Hand-over after the visit to the university's demining group.

They need a six-legged walking machine that searches for landmines on test fields. Wheeled carriers roll over ground that nobody has checked. Here, every landing place must be checked for metal before it takes weight.

**Volume and money**
- One machine a year.
- €120,000 for parts and workshop time.

**Size and load**
- Standing, it must fit a trailer bay 1.7 m across the legs, 1.1 m front to rear and 1.25 m high.
- 150 kg at most, the limit of their hoist.
- 10 kg of the customer's instruments on top of its own equipment.

**Ground**
- Dry weather, dusty soil.
- Obstacles 150 mm high; slopes to 8°.
- 2 m a minute on level ground when it isn't searching.

**Search**
- It must show 1 g of steel at 50 mm.
- The operator, 25 m away, wants a visible and an infrared view ahead, also at dusk.

**Supply and safety**
- 230 V single-phase through a trailing cable, 3,000 W at most.
- An emergency stop on the machine and one in the operator's hand, both working without software.
- It must stay standing when the supply fails or someone presses stop.

**Handling**
- With the power off, two people must be able to move it across a workshop floor.
- A damaged leg must come off without removing another leg.

---

## What one leg must carry

The quickest stable gait stands on three feet: two on one side, one on the other. The lone middle leg then carries half the weight. I budget 120 kg for the machine. With 10 kg of payload that is 130 × 9.81 / 2 = 638 N. I size for 700 N, which allows the machine to grow to about 133 kg.

Besides that I take 200 N sideways at the foot in the leg's own plane, and a 10° slope for the swing drive.

## Main choices

| Question | Chosen | Alternative | Why the alternative loses |
|---|---|---|---|
| Where to sense metal | in each foot | a scanning arm in front | more driven axes, and each reading must be matched to a later footfall |
| Thigh length | 440 mm | 529 mm, which fills the 1.7 m bay | lift torque rises from 308 to 370 N·m |
| Lift drive | ball screw on an 85 mm crank | gearhead on the hip axis | that gearhead would carry 412 N·m itself; here it gives 4.2 N·m |
| Shank drive | in the hip, through a rod | motor at the knee | puts the drive on the moving leg, and every lift then needs a correction at the knee |
| Leg tubes | aluminium 40 × 3 | carbon, same section | saves only about 2.4 kg over twelve tubes and needs bonded metal inserts at pins and screws; not worth the extra cost |

## A shank that stays almost upright

The thigh pivots 600 mm above the ground. The rod lies 140 mm lower. Its inner pivot sits 60 mm outboard of the hip axis, and the rod is 380 mm between pivots. Thigh, rod and shank form a near parallelogram: over a 150 mm lift the shank leans less than 2°. Over the last 50 mm the foot moves only about 5 mm sideways if the reach drive rests. The programmed step still draws the reach in during the descent, which makes that about 30 mm. It must finish this higher up, so that the foot lands on the place that the sensor has read. Moving the inner pivot ±40 mm tilts the shank and changes the reach.

The thigh swings ±30°, which moves the foot 440 × sin 30° = 220 mm each way.

## Three axes, need against supply

| Axis | Need | Drive gives |
|---|---|---|
| Swing, 10° slope, shank upright | 700 × sin 10° × 0.44 = 53 N·m | 0.115 × 353 × 0.68 × 54/22 = 68 N·m |
| Lift, thigh level | 700 × 0.44 = 308 N·m | 5.95 kN × 0.0845 m = 503 N·m |
| Lift, thigh 30° up, shank leaning 15° inward | 700 × 0.458 + 200 × 0.509 − 10 (leg's own weight) = 412 N·m | 5.95 kN × 0.071 m = 422 N·m |
| Reach, thigh level, shank leaning 15° | (700 × 0.141 + 200 × 0.526) / 0.135 = 1.5 kN | 2.1 kN |
| Reach, thigh 30° up, shank leaning 15° inward | 204 N·m / 0.088 m × cos 36° = 1.9 kN | 2.1 kN |

With the thigh up, the levers for the lift are the foot's travel per radian of thigh, upward and sideways. The rod then slopes by 36° and passes 88 mm from the knee. With the shank leaning 15° outward, a 10° slope would ask 71 N·m of the swing, but three feet carry the machine only up to 5°: 700 × sin 5° × 0.581 = 35 N·m.

The lift screw's 5.95 kN comes from 0.205 N·m × 26 × 0.79 on a 4 mm lead at 0.9 efficiency. Its bearing pair is rated at 12 kN. The screw housing rocks on trunnions so that it can follow the crank.

The swing drive uses a toothed belt, which pulls 68 / 0.0688 = 0.99 kN, and 1.31 kN at the 90 N·m peak. With preload its tight span then carries 0.7 + 1.31 / 2 = 1.36 kN against a working 1.8 kN. A support that hangs through the floor holds the free end of the pinion shaft.

Ball screws run backwards under load, so their motors need spring brakes. The swing motors have them too, for slopes.

Between its plugs the thigh is weakest at the 22 mm cable hole in its underside, 131 mm from the hip. At full lift 412 / 0.44 = 936 N act across the thigh, and 936 N × 309 mm gives about 89 MPa nominal. The hole's edge raises that about 2.2 times, to 195 MPa, which is below the yield of 6061-T6, about 240 MPa. Its fatigue life isn't shown and must be worked out; if it falls short, the hole moves to the middle of a side wall.

The leg's sideways flexing bends the rod with up to 30 N·m. A 16 mm rod of 7075-T6 with M12 ends would bear about 340 MPa at its thread reliefs, together with the push, and endures only about 160 MPa over many steps. So the rods are heat-treated 42CrMo4 with M16 ends, and the forks are 24 mm high round the threads. An 11.5 mm waist keeps the rod about as limber as the aluminium one, so it draws hardly more bending. The waist bears 201 + 24 = 225 MPa. The 1.5 mm radii at its ends raise that about 1.5 times, to 340 MPa, where smooth steel endures about 450 MPa. The rolled threads bear 108 + 16 = 124 MPa, where their notches leave about 150 MPa.

Steel rods with their nuts and forks cost 0.8 kg, and the battery socket with its leads 0.2 kg. The lift drives have no room for that. So the deck rails have walls of 2 mm instead of 3, the end panels are 1.5 mm thick instead of 2, the card guides 10 mm instead of 12, and the lamp stands are bored: 0.5 + 0.3 + 0.1 + 0.1 = 1.0 kg saved.

## A sensing foot with an open plate over the coil

The search coil lies in a phenolic sole over a 2 mm rubber tread. The aluminium plate above is an open cross, because a closed metal ring would act as a shorted turn. An optical sensor on an inboard bracket measures the height. A three-axis force sensor sits above a ball ankle that tilts 27° each way; a coil spring levels the foot in the air.

## A body that lets a leg out sideways

Two 6 mm plates, 285 mm apart on three bulkheads, hold each hip between bearings 297 mm apart. With the shank leaning 15° outward, the leg loads the lower one with (700 × 0.581 + 200 × 0.603) / 0.297 = 1.8 kN. Both plates have 32 mm slots from the hip axes to the edge. A leg's 25 mm journals pass through once its housings, belt guard and swing drive are off.

The end legs fan out by 6° to lengthen the stance. Four castors hang 169 mm above the ground. When the feet rise 220 mm the body settles on them, and the feet clear the floor by about 50 mm.

## Making six legs once

One machine means six or twelve of most leg pieces. No mould or casting pattern pays back, so pieces are cut from stock and the drives are catalogue units.

| Pieces | Material | Process | What it asks of the shape |
|---|---|---|---|
| Floor, deck, bulkheads | 6061-T6 | laser, drill | flat outlines; bearing pilots finished afterwards |
| Hip plates, housings, blocks | 6061-T6 | mill | seats cut in one set-up |
| Crank, forks, slider, lift housing | 7075-T6 | mill | corner radii for the cutter |
| Rod | 42CrMo4, heat-treated | turn, roll the threads | smooth radii at the ends of the waist |
| Thigh, shank | 6061-T6 tube | saw, drill | 0.5 mm gap at the shoulders of plugs that are reamed in place |
| Rails, rack posts and tubes | 6063-T6 | saw, drill | stock sections |
| Panels, shelves, eye bracket | 5052-H32 | laser; panels and bracket bent | bend radius of one thickness |
| Shafts, rings, lift gears | 42CrMo4 | turn; gears hobbed | ground journals and gear bores |
| Belt and gear guards | acetal | mill | open pockets |
| Sole | phenolic laminate | mill | coil grooves open below |

Each thigh is reamed together with its crank and knee fork, and each shank with its head. They stay numbered sets, so these holes need no tight position tolerance.

## Power, cables and stop

The trailing cable feeds a 24 V supply inside the body. Two 7 mm cables for each leg run down the 16 mm bore of its upper hip stub, close to the swing axis. The foot's cable runs inside thigh and shank, with a coil of slack for the knee.

Stop button, radio receiver and watchdog act in series on a latching safety relay. It cuts the motors and, separately, the brake supplies, so all 18 brakes close.

If the power fails while the machine stands, only its drives can lower it onto the castors. A portable 24 V, 20 Ah battery is meant for that, and plugs in beside the rear stop button; so far only its socket and leads are in the model. A 30 A fuse at the battery's own terminal guards the leads as far as the inlet. Electronics take 10 A and brakes 6 A. The lift motors would take 8 A even if they had to raise the body. That makes 24 A, and the inlet is fused at 30 A.

## Order of assembly and service

1. Fit bulkheads, keels and mains supply to the floor.
2. Build each swing drive with its belt, and set it on the floor.
3. Build each leg round its screw drives and lower its pulley into the slack belt, then fit its lower housing from below.
4. Add the deck and upper housings, then tension the belts.
5. Add panels, castors and rack, and plug in the cables.

For a middle leg the loaded rack is lifted off first, by six screws.

## Check against the brief

| Target | Verdict |
|---|---|
| 1 g of steel at 50 mm, before weight | to be tested |
| 1.7 × 1.1 × 1.25 m | met: 1.52 × 0.99 × 1.10 m |
| 150 kg | to be tested; budget 120 kg, but a rough sum of the parts comes nearer 133 kg |
| 10 kg payload | to be tested; at 133 kg the lift torque has 2 % to spare at the worst corner, and none on a cross slope, so the lift gears must change first |
| 150 mm obstacles | met with the body level: 220 mm foot lift, 169 mm under the castors, so only 19 mm to spare there |
| 8° slope | to be tested; three-foot gait to 5°, then one leg at a time |
| 2 m a minute | met: the target allows 5.4 s for a 180 mm stride, and lift, push and lowering take 1.3 + 1.0 + 1.3 = 3.6 s |
| 230 V, 3,000 W | to be tested; all legs at their limits and everything else draw 112 A × 24 V = 2.7 kW before supply losses; with 65 W lost in the cable the supply must be 92 % efficient, or the current limits come down |
| Stops; stays standing | to be tested before the first walk; the operator's stop transmitter comes as a set with the receiver |
| Views ahead, also at dusk | to be tested; infrared and colour cameras, two lamps and a radio are aboard; the operator also needs a second radio unit and a notebook with a daylight-readable screen, which aren't in the parts list yet |
| Moves with power off | to be tested; if the power fails while it stands, the portable battery must first lower it onto its castors, which takes 24 A of the inlet's 30 A |
| One leg off alone | met; a middle leg costs the rack's removal |
| Dust | to be tested; the ball nuts have wipers, but the rack is open and needs a filtered cover, not drawn yet |
| €120,000 | not costed; stock material, catalogue drives and six like legs serve it |

Weak spots:
- **Lift torque.** The 2 % margin leaves nothing for extra mass, and a 5° cross slope overruns it with about 6 % more on the lone leg. The lift gears, now 1:1, need a slower ratio before release; each stride has 1.8 s to spare for it.
- **Balance.** At the end of a stride a centred mass lies 116 mm inside the nearest edge. Uneven equipment may cut that to 88 mm, with tipping estimated at 9.6°.
- **Rod.** Its threads bear 124 MPa of the 150 MPa or so that they should endure, and both figures are estimates. If a rod snaps, the collapsing leg can hurt whoever stands beside it, so rod and forks need a fatigue test before release.
- **Neighbouring feet.** They can meet within their joint ranges, so the controller must keep them apart.

design.py (build123d, millimetres) builds the pieces and their assembly, and ends with product, the parts list, where each made piece names the folder of its shop programs. Its other words: bodies: what moves as one, the first standing still; joins: how the copies of a body hold; joints: a tree, each at 0 in the pose drawn; stops: copies that meet at the end of a range; loops: pins that close a linkage; couples: gears, screws, belts and cables; springs: their two ends; cables: drawn only; order: each copy with the way it comes from, and how far; show: about six seconds of the product at work; carries: the load of its use; yearly: how many are made in a year; spec: the ratings, loads, sizes and flows of such a product; drives: what moves each axis; tools: tool points with their payload; balances: it walks, flies, swims or balances; tolerances: datums, sizes and fits that matter, by piece. Part 1 of 4:

FILE: design.py
"""A six-legged walker for mine detection."""

import math

from build123d import *


# ---- Stance. In a leg's own frame x points outward from the hip axis, y across the leg and z up from the ground.
KNEE_Z, THIGH, ANKLE_Z = 600, 440, 55
HIP_X, HIP_PITCH, FAN = 260, 375, 6  # the end legs stand fanned out by FAN degrees
SWING, LIFT, STROKE, ANKLE_TILT, ANKLE_TURN = 20, 30, 40, 27, 45  # travel each way
ROD_Z, SLIDER_X = 460, 60
PAYLOAD, STEP_HEIGHT, STEP_REACH, STRIDE = 10, 15, 22, 180  # kg; the gait in degrees and mm
ROD_LENGTH = THIGH - SLIDER_X
TUBE, TUBE_WALL, PLUG = 40, 3, 33.7
CURRENT_LIMITS = {"swing": 3.5, "lift": 7.5, "reach": 5}  # A, held by the driver board

# ---- Fits and threads. Screws, set screws, rings and ball nuts go in with thread lock, dowels with retaining compound
LEAD_IN, RUNNING, SLIP, PRESS, TIGHT = 0.5, 0.04, 0.02, 0.04, 0.01
REAM_SHORT = 0.5  # a reamer stops so far short of the drill's point
END_GAP = 0.5  # between a sawn tube and the shoulder of a plug that is reamed together with it
EDGE_BREAK = 0.3  # on cut edges that a hand or a cable meets, unless the piece is tumbled
PITCH = {3: 0.5, 4: 0.7, 5: 0.8, 6: 1, 8: 1.25, 10: 1.5, 12: 1.75}
CLEAR = {3: 3.4, 4: 4.5, 5: 5.5, 6: 6.6, 10: 10.5, 12: 12.5}
COUNTERBORE = {4: (8, 4.5), 5: (10, 5.5), 6: (11, 6.5)}
SWITCH_THREAD, POT_THREAD, PANEL_THREAD = (5, 0.5), (10, 0.75), (6, 0.75)
LIFT_NUT_THREAD, REACH_NUT_THREAD, SOCKET_THREAD, STOP_THREAD = (22, 1.5), (20, 1), (32, 1.5), (22, 1)
ACCESS = {4: 8, 5: 10, 6: 11}  # for a head and its key
CLINCH_HOLE, RIVET_NUT, FLUSH_NUT = {4: 5.4, 5: 6.4}, (6, 10), (7, 3)  # rivet and flush nuts are M4
TRIPOD_THREAD, LENS_THREAD = (6.35, 1.27), (25.4, 0.794)  # 1/4-20 UNC camera socket, C-mount

# ---- Body
PLATE, FLOOR_Z, DECK_Z = 6, 386, 671  # the faces that look at each other
DECK_TOP = DECK_Z + PLATE
BODY_HALF_LENGTH, WAIST_X, LOBE, LOBE_R = 470, 230, 190, 30
FLOOR_HALF_WIDTH, DECK_HALF_WIDTH = 335, 328
DECK_RELIEF = (73, 46, 14)  # place and radius: it clears a thigh that lies on its lift and swing buffers
WALL, WALL_LENGTH, WALL_Y, WALL_SCREW = 10, 364, 187, 165
RAIL, RAIL_WALL, SILL_HEIGHT, KEEL_WALL = 30, 2, 15, 2
RAIL_TOP = DECK_TOP + RAIL
BEAM_Y, BEAM_LENGTH = BODY_HALF_LENGTH - RAIL / 2, 590
BEAM_POCKETS, SILL_POCKETS, POCKET_WALL = ((30, 156), (180, 248)), ((4, 156), (180, 287)), 4  # from and to, each side of the middle
RAIL_LENGTH = 2 * (BODY_HALF_LENGTH - RAIL)
RAIL_SCREW_Y, KEEL_X, KEEL_SCREW_Y = 410, 205, (-420, -140, 140, 420)
PANEL_WIDTH, PANEL_SHEET, PANEL_FLANGE, PANEL_RETURN, PANEL_SCREW_X = 376, 1.5, 24, 18, 168
PANEL_HEIGHT, PANEL_Z = DECK_Z - FLOOR_Z, (DECK_Z + FLOOR_Z) / 2
CONSOLE, CONSOLE_Z, CONSOLE_ROW, CONSOLE_SCREWS = (276, 60, 3), 636, 13, (264, 50)
CONSOLE_WINDOW, TOGGLE_HOLE = (258, 42, 4), 6.2
CONSOLE_X = [-122] + [-81 + 34 * k for k in range(7)]
CASTER_X, CASTER_POSTS, CASTER_POST, CASTER_PLATE = 280, (50, 76), (12, 112), (68, 94, 6)
CASTER_WHEEL, CASTER_TRAIL, CASTER_DROP, CASTER_ANGLES = (75, 24), 20, 55, (65, 65, 105, 105)
POST_TAP, CASTER_STEM = 12, 20
CASTER_Z = FLOOR_Z - PLATE - CASTER_POST[1] - CASTER_PLATE[2]
TETHER_AT, LEVEL_Y, LEVEL_Z, LEVEL_ANGLE, LEVEL_SENSOR = (34, 130), -345, 345, (30, 45, 4, 40), (56, 20)
TETHER, SOCKET_HOLE = 11, 32.5  # rubber cable 3G2.5
BATTERY_X = -55  # the battery's socket, beside the rear stop button
LEVEL_WAY, EARTH_AT, EARTH_STUD = (0, LEVEL_Y - LEVEL_SENSOR[1] / 2), (TETHER_AT[0], 76), 16
MAINS_SUPPLY, MAINS_SCREWS, MAINS_TAP = (326, 107, 41), (140, 40), 8  # it lies flat against the spine, outside the sweep of the drives

# ---- Hip swing: HTD 8M belt, 656 long
BELT_PITCH, BELT_WIDTH, BELT_BACK, BELT_CENTRES, BELT_ANGLE = 8, 20, 2.2, 171.1, 40
PULLEY_TEETH, PINION_TEETH, PULLEY_HEIGHT, PULLEY_Z = 54, 22, 24, 390
PULLEY_D, PINION_D = (round(teeth * BELT_PITCH / math.pi - 1.37, 1) for teeth in (PULLEY_TEETH, PINION_TEETH))  # over the teeth
PULLEY_WEB, PULLEY_POCKET, PULLEY_SCREWS, PULLEY_HOLES = 8, (58, 20), (64, 60), (26, 72)
GROOVE = (3.6, 2.66, 7, 0.82)  # ISO 13050 H8M: depth, root radius, flare of the flanks, tip radius
BRIDGE, BRIDGE_GAP, BRIDGE_TOP, BRIDGE_SCREWS = (68, 102, 50), 82, 8, (56, 92)
PINION_BEARING, SUPPORT, SUPPORT_ENDS, SUPPORT_SCREW_X, SUPPORT_DOWEL_X = (12, 28, 8), (60, 18), (20, 24), -4, 5
TENSION_TRAVEL, TENSION_Z, LUG, LUG_X, LUG_SCREW = 3, 374, (12, 40, 14), 44, 13
SWING_BEARING, HOUSING, HOUSING_PILOT, HOUSING_SCREWS = (25, 47, 12), (62, 10), 54, 48
STUB_COLLAR, STUB_BORE, STUB_NECK, SWING_POT_SCREW, SHIM = 31, 16, 20, 27.5, 1
SWING_MOTOR_PCD, DECK_BOX_Y, HOUSING_BORE, SWING_PILOT, SWING_SHAFT_HOLE = 40, 62, 27, 32, 18
SWING_SWITCH, BUFFER, BUFFER_AT = (62, 21.5), (18, 10), (14, 83)  # the switches trip at 21 degrees, the buffers meet at 23
KEYS = {10: (3, 1.2), 12: (4, 1.5)}  # DIN 6885, by the shaft: width, height over the shaft
SWING_SHAFT, PINION_FLANGE, PINION_WIDTH, PINION_HUB = 12, 60, 28, (43, 10)  # a stock 22-8M-20 pulley
PINION_Z = PULLEY_Z + (PULLEY_HEIGHT - PINION_WIDTH) / 2
STUB_SLOT = 32  # with its housings, belt guard and swing drive off, a leg slides out sideways and takes its belt along
NIP_GAP, BELT_GUARD_SCREW, GUARD_WALL = (5, 3, 4), (112, 16), 4  # the guard's gaps to belt, pulley and pinion
BOX, BOX_SCREW = (60, 38, 24), 12  # terminal box
SIDE_SOCKETS, END_SOCKETS, TOP_SOCKET = [15 * (k - 1.5) for k in range(4)], (-12, 0, 12), 15

# ---- Hip frame
HIP_LENGTH, HIP_GAP, HIP_PLATE, HIP_END, REBATE = 100, 100, 10, 12, 2
HIP_WIDTH = HIP_GAP + 2 * HIP_PLATE + 4
BASE_Z, TOP_Z = PULLEY_Z + PULLEY_HEIGHT + HIP_END, 668  # upper faces
HIP_SCREWS = (76, HIP_GAP + HIP_PLATE)
BARREL_Z, BARREL_BORE, BARREL_PCD, CAP = 529, 34, 43, (58, 3)
OPENING, OPENING_AT = (40, 42, 12), (-21, 466)
CABLE_HOLE, CABLE_Z, HIP_BOX_X = 18, 636, 16
TONGUE, TAIL = (134, 36), (-90, 84)
LIFT_BEARING, LIFT_SEAL, LIFT_BOSS, HIP_DOWEL = (15, 35, 11), (22, 35, 5), (46, 10), (4, 20)  # NJ 202, and a shaft seal to DIN 3760
LIFT_PLAY = 0.3  # end play of the lift shaft between its two roller bearings
LIFT_SWITCH, SWITCH_LENGTH, SWITCH_GAP = (-24, 34), 25, 0.6  # they trip at 31 degrees
SEAT_DEPTH, TOP_POCKET, BARREL = 7, 8, ((52, 8), 38)
LIFT_COVER, COVER_PCD, COVER_TAP = (50, 3), 42, 6.5
POT_SLEEVE, POT_PASSAGE, PLUG_SQUEEZE = (9, 10), 12, 0.6  # a rubber plug shuts the passage that is not used

# ---- Screw drives
SCREW_LEAD, SCREW_BEARING, SCREW_END = 4, (10, 26, 16), 8  # reach
THRUST_BEARING, LIFT_END, LIFT_BUFFER = (12, 32, 20), 10, (33, 2)  # lift; the nut meets the buffer at 31.3 degrees
RING_LENGTH, RING_BORE, RING_PINS, SEAT_WALL, SEAT_SHOULDER, NUT_LENGTH = 9, 17, (2.5, 3), 5, 2, 32
RING_THREAD, LIFT_RING_THREAD = (28, 1), (35, 1.5)
LIFT_NUT_BODY, REACH_NUT_BODY, SPANNER_HOLD = (29, 27), (25.5, 24), 5  # diameter and flats; the flats stand clear of carrier and slider
PIVOT_PIN, PIVOT_SEAT = (10, 30), 12
PIVOT_HOLE = PIVOT_PIN[0] - 0.02  # a stock undersize reamer: 0.01 to 0.035 of press on an m6 pin
LIFT_PILOT, REACH_PILOT, CARRIER_BORE, SLIDER_BORE, KEY_HOLE = 25, 28, 29.5, 14, 6
CRANK, CRANK_ROOT, CRANK_PLUG, CRANK_SHAFT, THIGH_DOWEL, THIGH_DOWEL_X = 85, 40, 70, LIFT_SEAL[0], (8, TUBE), (55, 101)
CRANK_HOLLOW, SHAFT_HOLLOW = (20, 66), 8
TRUNNION = (-76, 516)
LIFT_HOUSING_TOP, LIFT_HOUSING_WIDTH, LIFT_HOUSING_BLOCK, LIFT_PAD, LIFT_MOTOR_PCD = 22, 66, (42, 48), 6, 35
LIFT_HOUSING_BOTTOM = LIFT_HOUSING_TOP - RING_LENGTH - THRUST_BEARING[2] - SEAT_WALL
GEAR_MODULE, GEAR_TEETH, GEAR_WIDTH, GEAR_HUB, GEAR_BACKLASH, GEAR_Z = 1.5, 32, 8, (20, 8), 0.08, LIFT_HOUSING_BOTTOM - 10
GEAR_CENTRES = GEAR_MODULE * GEAR_TEETH
GEAR_GUARD, GEAR_ROOM, GEAR_GUARD_SCREW, COLLAR = (59, 14), (54, 11.5), 20, (20, 4)
CARRIER = (38, 56, 32)
BUSH, BUSH_FLANGE, FORK_ARM = (10, 12, 8), (18, 0.9), 8
BLOCK_LENGTH, BLOCK_NOSE, BLOCK_TOP, BLOCK_SCREWS = 64, (40, 40), 22, ((-18, 13), (-54, 33))
REACH_MOTOR_SCREWS, COUPLING, COUPLING_X = 32, (25, 28), -32
SLIDER, SLIDER_TOP, SLIDER_LIP = (-20, 24, 44), 16.5, 2
GUIDE_RAIL, GUIDE_START, GUIDE_GROOVE, GUIDE_SCREW_X = (140, 15, 10), -10, 2, (20, 60, 100)  # MGN15, tapped M4 from below
CARRIAGE, CARRIAGE_SCREWS, CARRIAGE_TAP, CARRIAGE_GAP = (58.8, 32, 16), (25, 25), 4, 4  # MGN15H: 43.4 of steel between plastic end caps
GUIDE_ROOM = 0.2  # in the seats of rail and carriage: both line up with the ball screw, and retaining compound fills the rest
GUIDE_Z = BASE_Z - GUIDE_GROOVE
CARRIAGE_Z = GUIDE_Z + CARRIAGE[2]
OUTER_SWITCH, INNER_SWITCH_X = (120, 12), 17  # they trip 2 before the slider's stops, with the shank 15.7 degrees from upright
OUTER_SWITCH_Z, INNER_SWITCH_Y = GUIDE_Z + CARRIAGE_GAP - SWITCH_GAP, SLIDER[2] / 2 - PIVOT_SEAT + PIVOT_PIN[1] + SWITCH_GAP
LIFT_SWITCH_Y = CARRIER[1] / 2 + 1 + FORK_ARM + SWITCH_GAP

# ---- Thigh, shank and rod
KNEE_THROAT, KNEE_WEB, KNEE_PLUG = 72, 13, 52  # back from the knee; the shank clears the fork's web with the leg fully tucked
KNEE_SHOULDER = KNEE_THROAT + KNEE_WEB
KNEE_DOWEL, KNEE_DOWEL_X, KNEE_DOWEL_Z = (6, TUBE), (-96, -130), 11
KNEE_BEARING, KNEE_SHAFT, KNEE_GAP, PLUG_WAY, PLUG_MOUTH = (15, 35, 11), 18, 42, 12, 2
KNEE_BOSS, KNEE_FACE, KNEE_PLAY = 48, 34, 0.1  # the covers lie on the faces, and leave the bearings this end play
SHANK_TOP, SHANK_BOTTOM, SHANK_HEAD, FOOT_PLUG = 620, 128, 38, 36
FOOT_SCREW_X, FOOT_SCREW_Z, CABLE_TIE = 11, (9, 30), (488, 10, 4)  # a tie through these holes keeps the foot's cable off the shank pin
THIGH_WAYS, KNEE_WAY, LOOP_WAY = ((131, 22), (285, 12)), (567, 22), (172, 12)  # cable holes: place, size
INNER_FORK, OUTER_FORK, FORK_HEIGHT, FORK_BLOCK, FORK_END = 146, 92, 20, 14, 24  # the outer fork is deep enough for the shank of a fully tucked leg
ROD_D, ROD_THREAD, ROD_END, ROD_FILLET, JAM_NUT = 11.5, (16, 1.5), 24, 1.5, 8  # right-hand at both ends; the waist is thinner than the threads' roots
ROD_PLAIN = ROD_LENGTH - INNER_FORK - OUTER_FORK - 2 * (ROD_END - FORK_BLOCK)
SHANK_PIN, CLIP_GROOVE, CLIP_Y = (10, 66), (8, 1.05), TUBE / 2 + 1 + FORK_ARM + 0.3  # DIN 6799

# ---- Foot
SENSOR, SENSOR_PCD, SENSOR_PILOT, FLANGE = (62, 30), 50, 25, 6
SENSOR_Z = SHANK_BOTTOM - FLANGE - SENSOR[1]
SOLE, TREAD, COIL, SOLE_SCREW = (84, 12), (80, 2), (62, 76, 6), 27
FOOT_PLATE, FOOT_ARM, FOOT_POST, FOOT_POST_R, FOOT_HUB = (46, 10), 22, (10, 46), 50, (46, 10, 58)
FOOT_Z = TREAD[1] + SOLE[1] + FOOT_PLATE[1]
PICKUP, COIL_LINK = (34, 46), 6  # the search head's inner coil, and the arm that joins it to the outer one
SPRING, SPRING_FREE, SPIGOT, ADAPTER = (41, 3.5), 60, (33.8, 6), 8  # outside, wire
SPRING_LUG, LUG_GAP, SPRING_SCREW, SPRING_SCREW_Z, ADAPTER_TURN = 14, 1.5, (4, 8), 2.5, 45
ANKLE_THREAD = 12
SPRING_LENGTH = SENSOR_Z - ADAPTER - FOOT_Z - FOOT_HUB[1]
EYE_X, EYE_Z, EYE_BRACKET, EYE_STEP, EYE_SCREW = -84, 44, (-36, -102, 28, 4), -58, (-43, 7)
EYE_HOLE, COIL_WAY, LEAD_SLEEVE, SPANNER_HOLE = 12.5, (-24, 24), 6, 28

# ---- Rack
RACK_X, RACK_FRONT, RACK_BACK, RACK_REAR, RACK_TOP, RACK_LOW = 281, -266, 45, 290, 1095, 955
ANGLE, ANGLE_WALL, CROSS_WALL, SHELF = 20, 3, 2, 2
RACK_HOLE, RUNG_X, TUBE_PLUG = ANGLE_WALL + ANGLE / 2, RACK_X - ANGLE_WALL, (15.8, 30)
FRONT_LEVELS, BACK_LEVELS, SIDE_LEVELS = (717, 856, 895, 1018, 1085), (717, 895, 1018, 1085), (895, 1085)
REAR_LEVELS, TIE_LEVELS = (717, 945), (778, 945)
SIDE_HOLES, TIE_HOLES = (RACK_FRONT + RACK_HOLE, RACK_BACK - RACK_HOLE), (RACK_BACK - RACK_HOLE, RACK_REAR - RACK_HOLE)
CROSS_X = RACK_X - 2 * ANGLE_WALL
CROSS_Y = (RACK_FRONT + ANGLE_WALL + ANGLE / 2, RACK_BACK - ANGLE_WALL - ANGLE / 2, RACK_REAR - ANGLE_WALL - ANGLE / 2)
SHELF_X, SHELF_SCREW, SHELF_Z = 258, 130, [z + ANGLE / 2 for z in (717, 895, 1018)]
UNIT_Y, UNIT_EAR = -243, 16
SUPPLY, COMPUTER, IMAGE_COMPUTER, RADIO, POWER_UNIT = (150, 140, 86), (352, 200, 98), (280, 130, 110), (190, 120, 32), (240, 80, 80)
SAFETY_RELAY, WATCHDOG, RECEIVER = (64, 80, 70), (60, 50, 30), (90, 50, 30)
SAFETY_X, WATCHDOG_X, RECEIVER_X, RECEIVER_Y, STOP_WAY = 162, -50, 90, -100, (52, 56)
SUPPLY_X, COMPUTER_X, IMAGE_COMPUTER_X, RADIO_X, POWER_Y = (-146, -182), 76, 80, 4, -80
BOARD, CAGE_Y, CAGE_PITCH, GUIDE, SLOT, CAGE_SCREW = (160, 100, 1.6), 160, 30, (380, 10, 100.4), (2, 3), 183
PLUG_STRIP, PLUG_Y, POLE_HOLE, POLE_X = (142, 10, 12), 44, 1.5, [5.08 * (k - 13.5) for k in range(28)]
CAGE_X = [CAGE_PITCH * (k - 5.5) for k in range(12)]
GUIDE_Y, GUIDE_WINDOW = BOARD[0] / 2 + 0.2 - SLOT[1], (20, 76)
CAMERA_POST, MAST, CAMERA_SCREW_X, CAMERA_HOLE = (50, 63), (-12, 8, 190), (-18.5, 16.5), 6.8
CAMERA, CAMERA_Z, COLOUR_CAMERA, COLOUR_CAMERA_Z = (80, 100, 72), 872, (72, 60, 82), 821
LAMP, LAMP_Z, LAMP_STAND, LAMP_TAB, HORN_AT = (62, 70), 775, (60, 37), (36, 36, 3), (316, -304)
LAMP_SCREW_Y = -4  # it passes in front of the lift potentiometer

X, Y, Z = Vector(1, 0, 0), Vector(0, 1, 0), Vector(0, 0, 1)
UP, DOWN = (Align.CENTER, Align.CENTER, Align.MIN), (Align.CENTER, Align.CENTER, Align.MAX)
BOTH = (-1, 1)


# ======================================================================== features


def at(x, y, z, way=Z, side=None):
    """A place whose z looks along way, and whose x along side."""
    return Location(Plane((x, y, z), side or (Y if abs(way.X) > 0.9 else X), way))


def grid(length, width, z, way=Z):
    return [at(i * length / 2, j * width / 2, z, way) for i in BOTH for j in BOTH]


def circle(d, z, way=Z, count=4, start=0):
    return [Rot(0, 0, start + 360 / count * k) * at(d / 2, 0, z, way) for k in range(count)]


def drill(places, d, depth):
    with Locations(*places):
        Cylinder(d / 2, depth, align=DOWN, mode=Mode.SUBTRACT)


def seat(places, d, depth):
    """A reamed or bored hole with its lead-in."""
    drill(places, d, depth)
    with Locations(*places):
        Cone(d / 2 - 0.1, d / 2 + LEAD_IN, LEAD_IN + 0.1, align=DOWN, mode=Mode.SUBTRACT)


def bearing_seat(place, bearing, depth, wall, hole):
    """A seat whose shoulder touches the outer ring only, with a hole in its floor."""
    seat([place], bearing[1], depth)
    drill([place], round(bearing[1]) - 5, depth + 0.5)
    drill([place], hole, wall)


def tap(places, d, depth, pitch=None):
    """A blind thread, with its core hole two pitches deeper."""
    pitch = pitch or PITCH[d]
    drill(places, d, depth)
    drill(places, d - pitch, depth + 2 * pitch)


def blind_ream(places, d, depth):
    """A reamed hole, with its drilled core and the drill's point beyond it."""
    core = round(d - 0.3, 1)
    drill(places, d, depth)
    drill(places, core, depth + REAM_SHORT)
    with Locations(*[place * at(0, 0, -depth - REAM_SHORT, -Z) for place in places]):
        Cone(core / 2, 0, 0.3 * core, align=UP, mode=Mode.SUBTRACT)


def keyway(d, z0, z1, mode=Mode.SUBTRACT):
    """The way for a shaft's key, toward +x, or the key itself."""
    width, height = KEYS[d]
    block(0, d / 2 + height + 0.2 * (mode == Mode.SUBTRACT), -width / 2, width / 2, z0, z1, mode)


def countersink(places, d, depth):
    with Locations(*places):
        CounterSinkHole(CLEAR[d] / 2, round(1.125 * d, 1), depth, 90)  # ISO 10642


def counterbore(places, d, depth):
    drill(places, CLEAR[d], depth)
    drill(places, *COUNTERBORE[d])


def block(x0, x1, y0, y1, z0, z1, mode=Mode.ADD):
    with Locations(((x0 + x1) / 2, (y0 + y1) / 2, (z0 + z1) / 2)):
        Box(abs(x1 - x0), abs(y1 - y0), abs(z1 - z0), mode=mode)


def boss(places, d, height):
    with Locations(*places):
        Cylinder(d / 2, height, align=UP)


def stepped(z, outside, inside=((0, 0),), edge=LEAD_IN):
    """The half section of a round piece from z upward: steps of (diameter, length), with the outer corners chamfered."""
    top, sides = z + sum(length for _, length in outside), []
    for steps in (outside, inside):
        points, level = [], z
        for k, (d, length) in enumerate(steps, 1):
            points += [Vector(d / 2, level), Vector(d / 2, level := top if k == len(steps) else level + length)]
        sides.append(points)
    corners, outline = sides[0] + sides[1][::-1], []
    for a, b, c in zip(corners[-1:] + corners, corners, corners[1:] + corners[:1]):
        broken = edge and b.X and (b - a).cross(c - b).Z > 0 and min((a - b).length, (c - b).length) > 2.5 * edge
        outline += [b + (a - b).normalized() * edge, b + (c - b).normalized() * edge] if broken else [b]
    with BuildSketch(Plane.XZ) as half:
        Polygon(*outline, align=None)
    return half.sketch


def tangent_hull(r0, r1, distance):
    """The outline round two circles: radius r0 at the origin, r1 at a distance along x."""
    sin = (r0 - r1) / distance
    cos = math.sqrt(1 - sin * sin)
    with BuildSketch() as hull:
        with BuildLine():
            for s in BOTH:
                Line((r0 * sin, s * r0 * cos), (distance + r1 * sin, s * r1 * cos))
            ThreePointArc((r0 * sin, r0 * cos), (-r0, 0), (r0 * sin, -r0 * cos))
            ThreePointArc((distance + r1 * sin, r1 * cos), (distance + r1, 0), (distance + r1 * sin, -r1 * cos))
        make_face()
    return hull.sketch


# ======================================================================== hole patterns that pieces and screws share

# (side, row): the hip's place, and the way in its y toward its swing motor
STATIONS = {(side, row): (Location((side * HIP_X, row * HIP_PITCH, 0), (0, 0, 90 - 90 * side)), side * (1 if row < 0 else -1)) for side in (1, -1) for row in (-1, 0, 1)}
BELT_LINES = {key: place * Rot(0, 0, 180 - toward * BELT_ANGLE) for key, (place, toward) in STATIONS.items()}
SWING_DRIVES = {key: line * Pos(BELT_CENTRES, 0) for key, line in BELT_LINES.items()}
DECK_BOXES = {key: place * Pos(0, toward * DECK_BOX_Y, DECK_TOP) for key, (place, toward) in STATIONS.items()}
WALLS = [Pos(0, -WALL_Y, 0), Pos(0, WALL_Y, 0), Rot(0, 0, 90)]
CASTERS = [Pos(side * CASTER_X, row * HIP_PITCH, 0) for row in BOTH for side in BOTH]
UNITS = [  # piece, size, middle in x, front in y, tier
    ("Computer supply", SUPPLY, SUPPLY_X[0], UNIT_Y, 0), ("Image computer", IMAGE_COMPUTER, IMAGE_COMPUTER_X, UNIT_Y, 0), ("Power unit", POWER_UNIT, 0, POWER_Y, 0),
    ("Computer supply", SUPPLY, SUPPLY_X[1], UNIT_Y, 1), ("Motion computer", COMPUTER, COMPUTER_X, UNIT_Y, 1), ("Radio unit", RADIO, RADIO_X, UNIT_Y, 2),
    ("Safety relay", SAFETY_RELAY, SAFETY_X, POWER_Y, 0), ("Watchdog relay", WATCHDOG, WATCHDOG_X, RECEIVER_Y, 2), ("Stop receiver", RECEIVER, RECEIVER_X, RECEIVER_Y, 2),
]


def wall_screws(z, way=Z, walls=WALLS):
    return [wall * at(s * WALL_SCREW, 0, z, way) for wall in walls for s in BOTH]


def panel_screws(z, way=Z):
    return grid(2 * PANEL_SCREW_X, 2 * BEAM_Y, z, way)


def housing_screws(z, way=Z):
    return grid(HOUSING_SCREWS, HOUSING_SCREWS, z, way)


def box_screws(z):
    return [at(0, s * BOX_SCREW, z) for s in BOTH]


def level_screws(z):
    return [at(s * 12, LEVEL_Y + 18, z, -Z) for s in BOTH]


def block_screws(z):
    return [at(x, s * y, z, -Z) for x, y in BLOCK_SCREWS for s in BOTH]


def belt_guard_screws(z):
    return [at(BELT_GUARD_SCREW[0], s * BELT_GUARD_SCREW[1], z) for s in BOTH]


def support_holes(x, z):
    return [at(x, s * BRIDGE_SCREWS[1] / 2, z, -Z) for s in BOTH]


def lug_screws(z):
    return [at(0, s * LUG_SCREW, z, -Z) for s in BOTH]


def cover_screws(z):
    return circle(COVER_PCD, z, count=3, start=90)


def gear_guard_screws(z):
    return [at(-GEAR_CENTRES / 2, s * GEAR_GUARD_SCREW, z, -Z) for s in BOTH]


def buffers(z, way=Z):
    return [hip * at(s * BUFFER_AT[0], toward * BUFFER_AT[1], z, way) for hip, toward in STATIONS.values() for s in BOTH]


def guide_screws(z):
    return [at(x, 0, z, -Z) for x in GUIDE_SCREW_X]


def knee_dowels(y):
    return [at(x, y, s * KNEE_DOWEL_Z, Y) for x in KNEE_DOWEL_X for s in BOTH]


def knee_faces():
    return [at(0, s * KNEE_FACE, 0, s * Y, s * X) for s in BOTH]


def foot_screws(y):
    return [at(s * FOOT_SCREW_X, y, z, math.copysign(1, y) * Y) for z in FOOT_SCREW_Z for s in BOTH]


def spring_screws(r):
    """Seen from the floor of a spring's seat."""
    return [at(s * r, 0, SPRING_SCREW_Z, s * X) for s in BOTH]


def mains_screws(z, way=Z):
    return [place for s in BOTH for place in (at(s * MAINS_SCREWS[0], 0, z, way), at(0, s * MAINS_SCREWS[1], z, way))]


def ear_screws(size, z, way=Z):
    return [at(s * (size[0] / 2 - 20), size[1] + UNIT_EAR / 2, z, way) for s in BOTH]


def cage_screws(z, way=Z):
    return [at(i * CAGE_SCREW, CAGE_Y + j * (GUIDE_Y + GUIDE[1] / 2), z, way) for j in BOTH for i in BOTH]


def shelf_screws(z, rows=CROSS_Y[:2], x=SHELF_SCREW):
    return [at(s * x, y, z) for y in rows for s in BOTH]


# ======================================================================== body


def body_outline(half_width):
    """The plan of floor and deck: a waist with a lobe at each hip."""
    with BuildSketch() as plan:
        Rectangle(2 * WAIST_X, 2 * BODY_HALF_LENGTH)
        with GridLocations(0, HIP_PITCH, 1, 3):
            Rectangle(2 * half_width, LOBE)
        fillet(plan.vertices(), LOBE_R)
        with Locations(*[hip for hip, _ in STATIONS.values()]):
            Rectangle(LOBE, STUB_SLOT, align=(Align.MIN, Align.CENTER), mode=Mode.SUBTRACT)
    return plan.sketch


def support_outline(margin=0):
    """The plan of a pinion's support, or with a margin that of its window in the floor."""
    x, y, (end, side) = SUPPORT[0] / 2 + margin, BRIDGE[1] / 2 + margin / 2, (v / 2 + margin for v in SUPPORT_ENDS)
    with BuildSketch() as plan:
        Polygon((x, -side), (x, side), (end, y), (-end, y), (-x, side), (-x, -side), (-end, -y), (end, -y), align=None)
        fillet(plan.vertices(), 3)
    return plan.sketch


def make_floor_plate():
    with BuildPart() as part:
        with BuildSketch():
            add(body_outline(FLOOR_HALF_WIDTH))
            with GridLocations(220, 770, 2, 2):
                RectangleRounded(140, 80, 20, mode=Mode.SUBTRACT)
            with Locations((-115, 100), (130, 110)):
                RectangleRounded(110, 120, 20, mode=Mode.SUBTRACT)
            with GridLocations(0, 510, 1, 2):
                RectangleRounded(100, 90, 20, mode=Mode.SUBTRACT)
            with Locations(*SWING_DRIVES.values()):  # the drives slide here to tension their belts
                add(support_outline(TENSION_TRAVEL), mode=Mode.SUBTRACT)
                with GridLocations(*BRIDGE_SCREWS, 2, 2):
                    SlotCenterToCenter(2 * TENSION_TRAVEL, 6, mode=Mode.SUBTRACT)
        extrude(amount=-PLATE)
        drill([hip for hip, _ in STATIONS.values()], HOUSING_PILOT, PLATE)
        drill([hip * hole for hip, _ in STATIONS.values() for hole in housing_screws(0)], 6, PLATE)
        countersink([caster * hole for caster in CASTERS for hole in grid(*CASTER_POSTS, 0)], 6, PLATE)
        drill([drive * Pos(LUG_X, 0) * hole for drive in SWING_DRIVES.values() for hole in lug_screws(-PLATE)], 5, PLATE)
        drill([line * hole for line in BELT_LINES.values() for hole in belt_guard_screws(0)], 5, PLATE)
        drill(wall_screws(0) + panel_screws(0), CLEAR[5], PLATE)
        drill([at(s * KEEL_X, y, 0) for s in BOTH for y in KEEL_SCREW_Y], 5, PLATE)
        drill(level_screws(-PLATE), 4, PLATE)
        drill([at(*TETHER_AT, 0)], SOCKET_HOLE, PLATE)
        drill([at(*EARTH_AT, 0)], 5, PLATE)  # bare metal round it
        drill([at(*LEVEL_WAY, 0)], LEAD_SLEEVE, PLATE)
    return part.part


def make_deck_plate():
    with BuildPart() as part:
        with BuildSketch():
            add(body_outline(DECK_HALF_WIDTH))
            with GridLocations(0, 630, 1, 2):
                RectangleRounded(270, 210, 25, mode=Mode.SUBTRACT)
            with GridLocations(152, 0, 2, 1):
                RectangleRounded(118, 330, 25, mode=Mode.SUBTRACT)
            with Locations(*[hip * Pos(DECK_RELIEF[0], s * DECK_RELIEF[1]) for hip, _ in STATIONS.values() for s in BOTH]):
                Circle(DECK_RELIEF[2], mode=Mode.SUBTRACT)
        extrude(amount=PLATE)
        top = Pos(0, 0, PLATE)
        drill([hip * top for hip, _ in STATIONS.values()], HOUSING_PILOT, PLATE)
        drill([hip * hole for hip, _ in STATIONS.values() for hole in housing_screws(PLATE)], 6, PLATE)
        drill([hip * at(SWING_SWITCH[0], s * SWING_SWITCH[1], PLATE) for hip, _ in STATIONS.values() for s in BOTH], SWITCH_THREAD[0], PLATE)
        drill([box * hole for box in DECK_BOXES.values() for hole in box_screws(PLATE - DECK_TOP)], 4, PLATE)
        drill(wall_screws(PLATE) + panel_screws(PLATE), CLEAR[5], PLATE)
        drill([at(i * WALL_SCREW, y, PLATE) for i in BOTH for y in (-RAIL_SCREW_Y, 0, RAIL_SCREW_Y)] + [at(*HORN_AT, PLATE)] + buffers(PLATE), 6, PLATE)
        drill([at(s * HIP_X, LAMP_SCREW_Y - BEAM_Y, PLATE) for s in BOTH], CLEAR[6], PLATE)
    return part.part


def make_bulkhead():
    with BuildPart() as part:
        with BuildSketch(Plane.XZ):
            RectangleRounded(WALL_LENGTH, PANEL_HEIGHT, 2)
            with GridLocations(166, 128, 2, 2):
                RectangleRounded(146, 108, 25, mode=Mode.SUBTRACT)
        extrude(amount=WALL / 2, both=True)
        for s in BOTH:
            tap(wall_screws(s * PANEL_HEIGHT / 2, s * Z, [Location()]), 5, 16)
        drill([at(0, WALL / 2, 0, Y) * hole for hole in mains_screws(0)], CLEAR[4], WALL)
    return part.part


def tube(length, width, height, wall):
    """A length of rectangular tube along x, lying on z = 0."""
    Box(length, width, height, align=UP)
    block(-length / 2, length / 2, wall - width / 2, width / 2 - wall, wall, height - wall, Mode.SUBTRACT)


def inside_screw(places, d, height, wall):
    """For a screw that bears on a tube's far wall: its head passes the near one."""
    drill(places, CLEAR[d], height)
    drill(places, ACCESS[d], wall)


def make_deck_rail():
    with BuildPart() as part:
        tube(RAIL_LENGTH, RAIL, RAIL, RAIL_WALL)
        inside_screw([at(s * WALL_Y, 0, RAIL) for s in BOTH], 5, RAIL, RAIL_WALL)
        inside_screw([at(y, 0, RAIL) for y in (-RAIL_SCREW_Y, 0, RAIL_SCREW_Y)], 6, RAIL, RAIL_WALL)
        drill([at(y, 0, RAIL) for y in CROSS_Y], RIVET_NUT[0], RAIL_WALL)
    return part.part


def lighten(face, spans, height):
    """Pockets between a bar's screws, in the face that lies on a plate"""
    with BuildSketch(Plane(face)) as pockets:
        for start, end in spans:
            with GridLocations(start + end, 0, 2, 1):
                RectangleRounded(end - start, RAIL - 2 * POCKET_WALL, 7)
    extrude(pockets.sketch, POCKET_WALL - height, mode=Mode.SUBTRACT)


def make_deck_beam():
    with BuildPart() as part:
        Box(BEAM_LENGTH, RAIL, RAIL, align=UP)
        lighten(at(0, 0, 0, -Z), BEAM_POCKETS, RAIL)
        drill([at(s * HIP_X, -RAIL / 2, RAIL / 2, -Y) for s in BOTH], 4, RAIL / 2 + LAMP_SCREW_Y)
        drill([at(s * PANEL_SCREW_X, 0, RAIL) for s in BOTH], CLEAR[5], RAIL)
        drill([at(s * HIP_X, LAMP_SCREW_Y, RAIL) for s in BOTH], CLEAR[6], RAIL)
        tap([at(x, 0, RAIL) for x in CAMERA_SCREW_X], 5, 19)
    return part.part


def make_sill():
    with BuildPart() as part:
        Box(BEAM_LENGTH, RAIL, SILL_HEIGHT, align=UP)
        lighten(at(0, 0, SILL_HEIGHT), SILL_POCKETS, SILL_HEIGHT)
        drill([at(s * PANEL_SCREW_X, 0, SILL_HEIGHT) for s in BOTH], CLEAR[5], SILL_HEIGHT)
    return part.part


def make_keel():
    with BuildPart() as part:
        tube(RAIL_LENGTH, RAIL, SILL_HEIGHT, KEEL_WALL)
        inside_screw([at(y, 0, 0, -Z) for y in KEEL_SCREW_Y], 5, SILL_HEIGHT, KEEL_WALL)
    return part.part


def channel(length, depth, sheet):
    """The section of a sheet that is folded up at both ends, to an inside radius of one thickness."""
    with BuildSketch() as section:
        with Locations((0, depth)):
            RectangleRounded(length, 2 * depth, 2 * sheet)
            RectangleRounded(length - 2 * sheet, 2 * (depth - sheet), sheet, mode=Mode.SUBTRACT)
            Rectangle(length, depth, align=(Align.CENTER, Align.MIN), mode=Mode.SUBTRACT)
    return section.sketch


def panel_tray():
    """A tray with its face on z = 0: flanges to floor and deck, and a return at each side."""
    corner = 3 * PANEL_SHEET
    extrude(Plane.YZ * channel(PANEL_HEIGHT, PANEL_FLANGE, PANEL_SHEET), PANEL_WIDTH / 2 - corner, both=True)
    extrude(Plane.XZ * channel(PANEL_WIDTH, PANEL_RETURN, PANEL_SHEET), PANEL_HEIGHT / 2 - corner, both=True)
    drill([at(i * PANEL_SCREW_X, j * PANEL_HEIGHT / 2, RAIL / 2, j * Y) for i in BOTH for j in BOTH], CLINCH_HOLE[5], PANEL_SHEET)


def make_front_panel():
    with BuildPart() as part:
        panel_tray()
        with BuildSketch():
            with Locations((0, CONSOLE_Z - PANEL_Z)):
                RectangleRounded(*CONSOLE_WINDOW)
        extrude(amount=PANEL_SHEET, mode=Mode.SUBTRACT)
        drill([Pos(0, CONSOLE_Z - PANEL_Z) * hole for hole in grid(*CONSOLE_SCREWS, PANEL_SHEET)], CLINCH_HOLE[4], PANEL_SHEET)
    return part.part


def make_rear_panel():
    with BuildPart() as part:
        panel_tray()
        drill([at(0, CONSOLE_Z - PANEL_Z - 30, PANEL_SHEET)], 22.5, PANEL_SHEET)  # 22 mm control-device hole, IEC 60947-5-1
        drill([at(BATTERY_X, CONSOLE_Z - PANEL_Z - 30, PANEL_SHEET)], SOCKET_HOLE, PANEL_SHEET)
    return part.part


def make_console():
    with BuildPart() as part:
        with BuildSketch():
            RectangleRounded(*CONSOLE[:2], 2)
        extrude(amount=CONSOLE[2])
        for row, d in ((CONSOLE_ROW, PANEL_THREAD[0]), (-CONSOLE_ROW, TOGGLE_HOLE)):
            drill([at(x, row, CONSOLE[2]) for x in CONSOLE_X], d, CONSOLE[2])
        drill(grid(*CONSOLE_SCREWS, CONSOLE[2]), CLEAR[4], CONSOLE[2])
    return part.part


def make_caster_post():
    with BuildPart() as part:
        revolve(stepped(0, [CASTER_POST]))
        tap([at(0, 0, 0, -Z), at(0, 0, CASTER_POST[1])], 6, POST_TAP)
    return part.part


def make_caster_plate():
    with BuildPart() as part:
        with BuildSketch():
            RectangleRounded(*CASTER_PLATE[:2], 8)
        extrude(amount=CASTER_PLATE[2])
        drill(grid(*CASTER_POSTS, CASTER_PLATE[2]), CLEAR[6], CASTER_PLATE[2])
        drill([at(0, 0, CASTER_PLATE[2])], CLEAR[10], CASTER_PLATE[2])
    return part.part


def make_level_bracket():
    foot, leg, wall, width = LEVEL_ANGLE
    with BuildPart() as part:
        block(-width / 2, width / 2, 0, foot, -wall, 0)
        block(-width / 2, width / 2, 0, wall, -leg, 0)
        drill([Pos(0, -LEVEL_Y) * hole for hole in level_screws(-wall)], CLEAR[4], wall)
        drill([at(0, 0, LEVEL_Z - FLOOR_Z + PLATE, -Y)], CLEAR[6], wall)
    return part.part


# ======================================================================== hip swing


def make_bearing_housing():  # z = 0 is the face that lies on the plate
    side, flange = HOUSING
    with BuildPart() as part:
        with BuildSketch():
            RectangleRounded(side, side, 6)
        extrude(amount=flange)
        revolve(stepped(-PLATE, [(HOUSING_PILOT - 3 * SLIP, PLATE)], edge=0))
        chamfer(part.edges().group_by(Axis.Z)[0], LEAD_IN)
        bore, outside, width = SWING_BEARING
        bearing_seat(at(0, 0, -PLATE, -Z), (bore, outside - TIGHT, width), width, PLATE + flange, HOUSING_BORE)
        drill(housing_screws(flange), CLEAR[6], flange)
        tap([at(s * SWING_POT_SCREW, 0, flange) for s in BOTH], 3, 6)
    return part.part


def make_lower_stub():  # the load turns with the stubs, so their bearing seats are a push fit and the housings come off by hand
    d, _, width = SWING_BEARING
    with BuildPart() as part:
        revolve(stepped(FLOOR_Z - PULLEY_Z - width, [(d, width), (STUB_COLLAR, PULLEY_Z - FLOOR_Z), (d + PRESS, PULLEY_HEIGHT), (d - 1 - SLIP, 4)], [(STUB_BORE, 0)]))
    return part.part


def make_upper_stub():
    d, _, width = SWING_BEARING
    with BuildPart() as part:
        revolve(stepped(-HIP_END, [(d + PRESS, HIP_END), (STUB_COLLAR, DECK_Z - TOP_Z - SHIM), (d, SHIM + width), (STUB_NECK, 18)], [(STUB_BORE, 0)]))
    return part.part


def pulley_outline():
    """Each groove is a round root between two flared flanks, whose tips are rounded."""
    depth, root, flare, tip = GROOVE
    rim = PULLEY_D / 2
    centre, along, out = Vector(rim - depth + root, 0), X.rotate(Axis.Z, flare), Y.rotate(Axis.Z, flare)
    start = centre + out * (root + tip)
    flank = math.sqrt((rim - tip) ** 2 - start.dot(out) ** 2) - start.dot(along)
    corner = start + along * flank
    half = [centre + out * root, corner - out * tip, corner + (corner.normalized() - out).normalized() * tip, corner.normalized() * rim]
    spot = lambda point, s, k: Vector(point.X, s * point.Y).rotate(Axis.Z, 360 * k / PULLEY_TEETH)
    with BuildSketch() as teeth:
        with BuildLine():
            for k in range(PULLEY_TEETH):
                ThreePointArc(spot(half[0], -1, k), spot(centre - X * root, 1, k), spot(half[0], 1, k))
                for s in BOTH:
                    Line(spot(half[0], s, k), spot(half[1], s, k))
                    ThreePointArc(*[spot(point, s, k) for point in half[1:]])
                ThreePointArc(spot(half[3], 1, k), spot(X * rim, 1, k + 0.5), spot(half[3], -1, k + 1))
        make_face()
    return teeth.sketch


def make_hip_pulley():
    with BuildPart() as part:
        with BuildSketch():
            add(pulley_outline())
        extrude(amount=PULLEY_HEIGHT)
        with BuildSketch():
            Circle(PULLEY_POCKET[0])
            Circle(PULLEY_POCKET[1], mode=Mode.SUBTRACT)
        extrude(amount=PULLEY_HEIGHT - PULLEY_WEB, mode=Mode.SUBTRACT)
        seat([at(0, 0, 0, -Z)], SWING_BEARING[0], PULLEY_HEIGHT)
        drill(grid(*PULLEY_SCREWS, PULLEY_HEIGHT), CLEAR[6], PULLEY_WEB)
        drill(circle(PULLEY_HOLES[1], PULLEY_HEIGHT), PULLEY_HOLES[0], PULLEY_WEB)
    return part.part


def make_motor_bridge():  # the dowel holes are drilled and reamed together with the pinion support
    length, width, height = BRIDGE
    with BuildPart() as part:
        with BuildSketch():
            RectangleRounded(length, width, 3)
        extrude(amount=height)
        block(-length, length, -BRIDGE_GAP / 2, BRIDGE_GAP / 2, 0, height - BRIDGE_TOP, Mode.SUBTRACT)
        seat([at(0, 0, height)], SWING_PILOT, 3.5)
        drill([at(0, 0, height)], SWING_SHAFT_HOLE, BRIDGE_TOP)
        countersink(circle(SWING_MOTOR_PCD, height - BRIDGE_TOP, -Z, start=45), 5, BRIDGE_TOP)
        tap(grid(*BRIDGE_SCREWS, 0, -Z) + support_holes(SUPPORT_SCREW_X, 0), 5, 13)
        blind_ream(support_holes(SUPPORT_DOWEL_X, 0), HIP_DOWEL[0], 12)
    return part.part


def make_pinion_support():  # it hangs under the bridge, through the floor, and bears the end of the gearhead's shaft
    length, height = SUPPORT
    with BuildPart() as part:
        extrude(support_outline(), -height)
        seat([at(0, 0, 0)], PINION_BEARING[1] - TIGHT, PINION_BEARING[2])
        drill([at(0, 0, 0)], PINION_BEARING[1] - 6, PINION_BEARING[2] + 1)
        drill(support_holes(SUPPORT_SCREW_X, -height), CLEAR[5], height)
        drill(support_holes(SUPPORT_DOWEL_X, -height), HIP_DOWEL[0], height)
        tap([at(length / 2, 0, TENSION_Z - FLOOR_Z, X)], 6, 14)
    return part.part


def make_tension_lug():  # z = 0 lies under the floor
    with BuildPart() as part:
        Box(*LUG, align=DOWN)
        drill(lug_screws(-LUG[2]), CLEAR[5], LUG[2])
        drill([at(LUG[0] / 2, 0, TENSION_Z - FLOOR_Z + PLATE, X)], CLEAR[6], LUG[0])
    return part.part


def make_belt_guard():  # it fills the belt's loop, so that no finger gets into a nip
    belt, pulley, pinion = NIP_GAP
    with BuildPart() as part:
        with BuildSketch() as plan:
            add(tangent_hull(PULLEY_D / 2 - belt, PINION_D / 2 - belt, BELT_CENTRES))
            Circle(PULLEY_D / 2 + pulley, mode=Mode.SUBTRACT)
            with Locations((BELT_CENTRES, 0)):
                Circle(PINION_FLANGE / 2 + pinion, mode=Mode.SUBTRACT)
            fillet(plan.vertices().filter_by(lambda v: abs(v.Y) > 1), 2)
        extrude(amount=PULLEY_HEIGHT)
        with BuildSketch() as hollow:
            add(tangent_hull(PULLEY_D / 2 - belt - GUARD_WALL, PINION_D / 2 - belt - GUARD_WALL, BELT_CENTRES))
            Circle(PULLEY_D / 2 + pulley + GUARD_WALL, mode=Mode.SUBTRACT)
            with Locations((BELT_GUARD_SCREW[0] - 2 * GUARD_WALL, 0)):
                Rectangle(BELT_CENTRES, PULLEY_D, align=(Align.MIN, Align.CENTER), mode=Mode.SUBTRACT)
            fillet(hollow.vertices().filter_by(lambda v: abs(v.Y) > 1), 7)
        extrude(amount=PULLEY_HEIGHT - GUARD_WALL, mode=Mode.SUBTRACT)
        drill(belt_guard_screws(PULLEY_HEIGHT), CLEAR[5], PULLEY_HEIGHT)
    return part.part


# ======================================================================== hip frame


def make_hip_base():
    with BuildPart() as part:
        with BuildSketch() as plan:
            Rectangle(HIP_LENGTH, HIP_WIDTH)
            Rectangle(*TONGUE, align=(Align.MIN, Align.CENTER))
            Rectangle(-TAIL[0], TAIL[1], align=(Align.MAX, Align.CENTER))
            fillet(plan.vertices().filter_by(lambda v: abs(v.X) == HIP_LENGTH / 2 and abs(v.Y) < HIP_GAP / 2 or v.X == TAIL[0]), 7)
            fillet(plan.vertices().filter_by(lambda v: v.X == TONGUE[0]), 2)
        extrude(amount=-HIP_END)
        for s in BOTH:
            block(-HIP_LENGTH, HIP_LENGTH, s * HIP_GAP / 2, s * HIP_WIDTH, -REBATE, 0, Mode.SUBTRACT)
        counterbore(grid(*HIP_SCREWS, -HIP_END, -Z), 5, HIP_END)
        counterbore(block_screws(-HIP_END), 6, HIP_END)
        seat([at(0, 0, -HIP_END, -Z)], SWING_BEARING[0] - 1, 4.5)
        drill(grid(*PULLEY_SCREWS, 0), 6, HIP_END)
        with BuildSketch():  # it holds the rail straight against the rod's side force
            with Locations((GUIDE_START + GUIDE_RAIL[0], 0)):
                SlotCenterToCenter(2 * GUIDE_RAIL[0], GUIDE_RAIL[1] + GUIDE_ROOM)
        extrude(amount=-GUIDE_GROOVE, mode=Mode.SUBTRACT)
        counterbore(guide_screws(-HIP_END), 4, HIP_END)
        drill([at(*OUTER_SWITCH, 0)], SWITCH_THREAD[0], HIP_END)
        drill([at(0, s * HIP_SCREWS[1] / 2, 0) for s in BOTH], HIP_DOWEL[0], HIP_END)
    return part.part


def make_hip_top():
    with BuildPart() as part:
        Box(HIP_LENGTH, HIP_WIDTH, HIP_END, align=DOWN)
        for s in BOTH:
            block(-HIP_LENGTH, HIP_LENGTH, s * HIP_GAP / 2, s * HIP_WIDTH, -HIP_END, REBATE - HIP_END, Mode.SUBTRACT)
        with BuildSketch():
            with GridLocations(0, 66, 1, 2):
                RectangleRounded(76, 22, 8)
        extrude(amount=-TOP_POCKET, mode=Mode.SUBTRACT)
        counterbore(grid(*HIP_SCREWS, 0), 5, HIP_END)
        seat([at(0, 0, 0)], SWING_BEARING[0], HIP_END)
    return part.part

def make_right_hip_plate():  # the origin lies on the lift axis, in the inner face
    low, high = BASE_Z - REBATE - KNEE_Z, TOP_Z - HIP_END + REBATE - KNEE_Z
    inner = lambda x, z: at(x, 0, z - KNEE_Z, Y)
    with BuildPart() as part:
        with BuildSketch(Plane.XZ):
            with Locations((0, (low + high) / 2)):
                Rectangle(HIP_LENGTH, high - low)
            with Locations((OPENING_AT[0], OPENING_AT[1] - KNEE_Z)):
                RectangleRounded(*OPENING, mode=Mode.SUBTRACT)
        extrude(amount=HIP_PLATE)
        (bore, outside, width), height = LIFT_BEARING, LIFT_BOSS[1]
        boss([inner(0, KNEE_Z)], *LIFT_BOSS)  # it holds the bearing over its whole width, and the seal in front of it
        bearing_seat(at(0, height, 0, Y), (bore, outside - TIGHT, width), height + SEAT_DEPTH, height + HIP_PLATE, POT_PASSAGE)
        tap([at(0, -HIP_PLATE, 0, -Y, -X) * hole for hole in cover_screws(0)], 3, COVER_TAP)
        drill([inner(0, BARREL_Z)], BARREL_BORE, HIP_PLATE)
        drill([inner(0, BARREL_Z) * hole for hole in circle(BARREL_PCD, 0, count=3, start=90)], CLEAR[4], HIP_PLATE)
        seat([inner(0, CABLE_Z)], CABLE_HOLE, HIP_PLATE)
        drill([inner(HIP_BOX_X, CABLE_Z) * hole for hole in box_screws(0)], 4, HIP_PLATE)
        drill([inner(LIFT_SWITCH[0], KNEE_Z + s * LIFT_SWITCH[1]) for s in BOTH] + [inner(INNER_SWITCH_X, ROD_Z)], SWITCH_THREAD[0], HIP_PLATE)
        tap([at(s * HIP_SCREWS[0] / 2, -HIP_PLATE / 2, z, way) for s in BOTH for z, way in ((low, -Z), (high, Z))], 5, 13)
        blind_ream([at(0, -HIP_PLATE / 2, low, -Z)], HIP_DOWEL[0], 12)
    return part.part


def make_left_hip_plate():
    with BuildPart() as part:
        add(mirror(make_right_hip_plate(), Plane.XZ, mode=Mode.PRIVATE))
    return part.part


def make_hip_barrel():
    flange, waist = BARREL
    with BuildPart() as part:
        revolve(stepped(-HIP_GAP / 2, [flange, (waist, HIP_GAP - 2 * flange[1]), flange], [(BARREL_BORE, 0)]))
        for s in BOTH:
            drill(circle(BARREL_PCD, s * HIP_GAP / 2, s * Z, 3, -90), 4, flange[1])
    return part.part


def make_lift_cover():  # it carries the potentiometer, and is centred on the shaft before its screws are tightened
    with BuildPart() as part:
        revolve(stepped(0, [LIFT_COVER]))
        drill([at(0, 0, LIFT_COVER[1])], POT_THREAD[0], LIFT_COVER[1])
        drill(cover_screws(LIFT_COVER[1]), CLEAR[3], LIFT_COVER[1])
    return part.part


def make_hip_cap():
    with BuildPart() as part:
        revolve(stepped(-4, [(BARREL_BORE - 0.1, 4), CAP, (20, 2)]))
        drill(circle(BARREL_PCD, CAP[1], count=3, start=-90), CLEAR[4], CAP[1])
    return part.part


# ======================================================================== screw drives


def screw_seat(place, bearing, ring_thread):
    """The seat of a ball screw's bearing pair, behind the thread of its ring."""
    tap([place], ring_thread[0], RING_LENGTH - 2 * ring_thread[1], ring_thread[1])
    drill([place], bearing[1], RING_LENGTH + bearing[2])
    drill([place], bearing[1] - 2 * SEAT_SHOULDER, RING_LENGTH + bearing[2] + SEAT_WALL)


def make_drive_block():  # the origin lies on the reach screw, in the outer face
    bottom, gap = BASE_Z - ROD_Z, LIFT_HOUSING_WIDTH / 2 + 1
    pivot = (TRUNNION[0], TRUNNION[1] - ROD_Z)
    slope = Vector(pivot) + Vector(14, 0).rotate(Axis.Z, 30)
    with BuildPart() as part:
        with BuildSketch(Plane.XZ):
            with BuildLine():
                Polyline(slope, (-BLOCK_NOSE[0], BLOCK_TOP), (-BLOCK_NOSE[0], bottom), (pivot[0] - 14, bottom), (pivot[0] - 14, pivot[1]))
                ThreePointArc((pivot[0] - 14, pivot[1]), (pivot[0], pivot[1] + 14), slope)
            make_face()
        extrude(amount=TAIL[1] / 2, both=True)
        block(TAIL[0], 0, -gap, gap, BLOCK_TOP, 2 * pivot[1], Mode.SUBTRACT)
        block(TAIL[0], -BLOCK_LENGTH, -gap, gap, bottom, BLOCK_TOP, Mode.SUBTRACT)
        block(-BLOCK_NOSE[0], 0, -BLOCK_NOSE[1] / 2, BLOCK_NOSE[1] / 2, bottom, BLOCK_TOP)
        block(GUIDE_START - 1, 0, -gap, gap, bottom, CARRIAGE_Z + 1 - ROD_Z, Mode.SUBTRACT)  # rail and carriage run in under the nose
        screw_seat(at(0, 0, 0, X), SCREW_BEARING, RING_THREAD)
        seat([at(-BLOCK_LENGTH, 0, 0, -X)], REACH_PILOT, BLOCK_LENGTH - RING_LENGTH - SCREW_BEARING[2] - SEAT_WALL)
        tap([at(-BLOCK_LENGTH, 0, 0, -X) * hole for hole in grid(REACH_MOTOR_SCREWS, REACH_MOTOR_SCREWS, 0)], 4, 9)
        drill([at(COUPLING_X - k, 8, BLOCK_TOP) for k in (5, COUPLING[1] - 5)], KEY_HOLE, BLOCK_TOP)  # for the key of the coupling
        tap(block_screws(bottom), 6, 12)
        drill([at(pivot[0], TAIL[1] / 2, pivot[1], Y)], BUSH[1], TAIL[1])
    return part.part


def threaded_ring(bearing, ring_thread):
    """It clamps the outer rings of a bearing pair."""
    revolve(stepped(-RING_LENGTH, [(bearing[1] - 0.4, 4), (ring_thread[0], RING_LENGTH - 4)], [(bearing[1] - 5, 2), (RING_BORE, 0)]))
    drill(circle(bearing[1] - 4, 0, count=2), *RING_PINS)  # for a pin spanner


def make_bearing_ring():
    with BuildPart() as part:
        threaded_ring(SCREW_BEARING, RING_THREAD)
    return part.part


def make_thrust_ring():
    with BuildPart() as part:
        threaded_ring(THRUST_BEARING, LIFT_RING_THREAD)
    return part.part


def make_lift_housing():  # the origin lies where the screw crosses the trunnions
    low, half, (length, width) = LIFT_HOUSING_BOTTOM, LIFT_HOUSING_WIDTH / 2, LIFT_HOUSING_BLOCK
    with BuildPart() as part:
        with BuildSketch(Plane.XY.offset(low)) as plan:
            with Locations((length / 2, 0)):
                RectangleRounded(GEAR_CENTRES + length + 2, width, 5, align=(Align.MAX, Align.CENTER))
            Rectangle(2 * PIVOT_PIN[0], LIFT_HOUSING_WIDTH)
        extrude(amount=LIFT_HOUSING_TOP - low)
        block(-2 * GEAR_CENTRES, -length / 2, -half, half, low + LIFT_PAD, LIFT_HOUSING_TOP, Mode.SUBTRACT)
        fillet(part.edges().filter_by(Axis.Z).filter_by(lambda e: abs(abs(e.center().X) - PIVOT_PIN[0]) < 0.01 and abs(e.center().Y) < half), 5.5)
        screw_seat(at(0, 0, LIFT_HOUSING_TOP), THRUST_BEARING, LIFT_RING_THREAD)
        seat([at(-GEAR_CENTRES, 0, low + LIFT_PAD)], LIFT_PILOT, LIFT_PAD)
        countersink([Pos(-GEAR_CENTRES, 0) * hole for hole in circle(LIFT_MOTOR_PCD, low, -Z, start=45)], 4, LIFT_PAD)
        drill(gear_guard_screws(low), 4, LIFT_PAD)
        blind_ream([at(0, s * half, 0, s * Y) for s in BOTH], PIVOT_HOLE, PIVOT_SEAT)
    return part.part
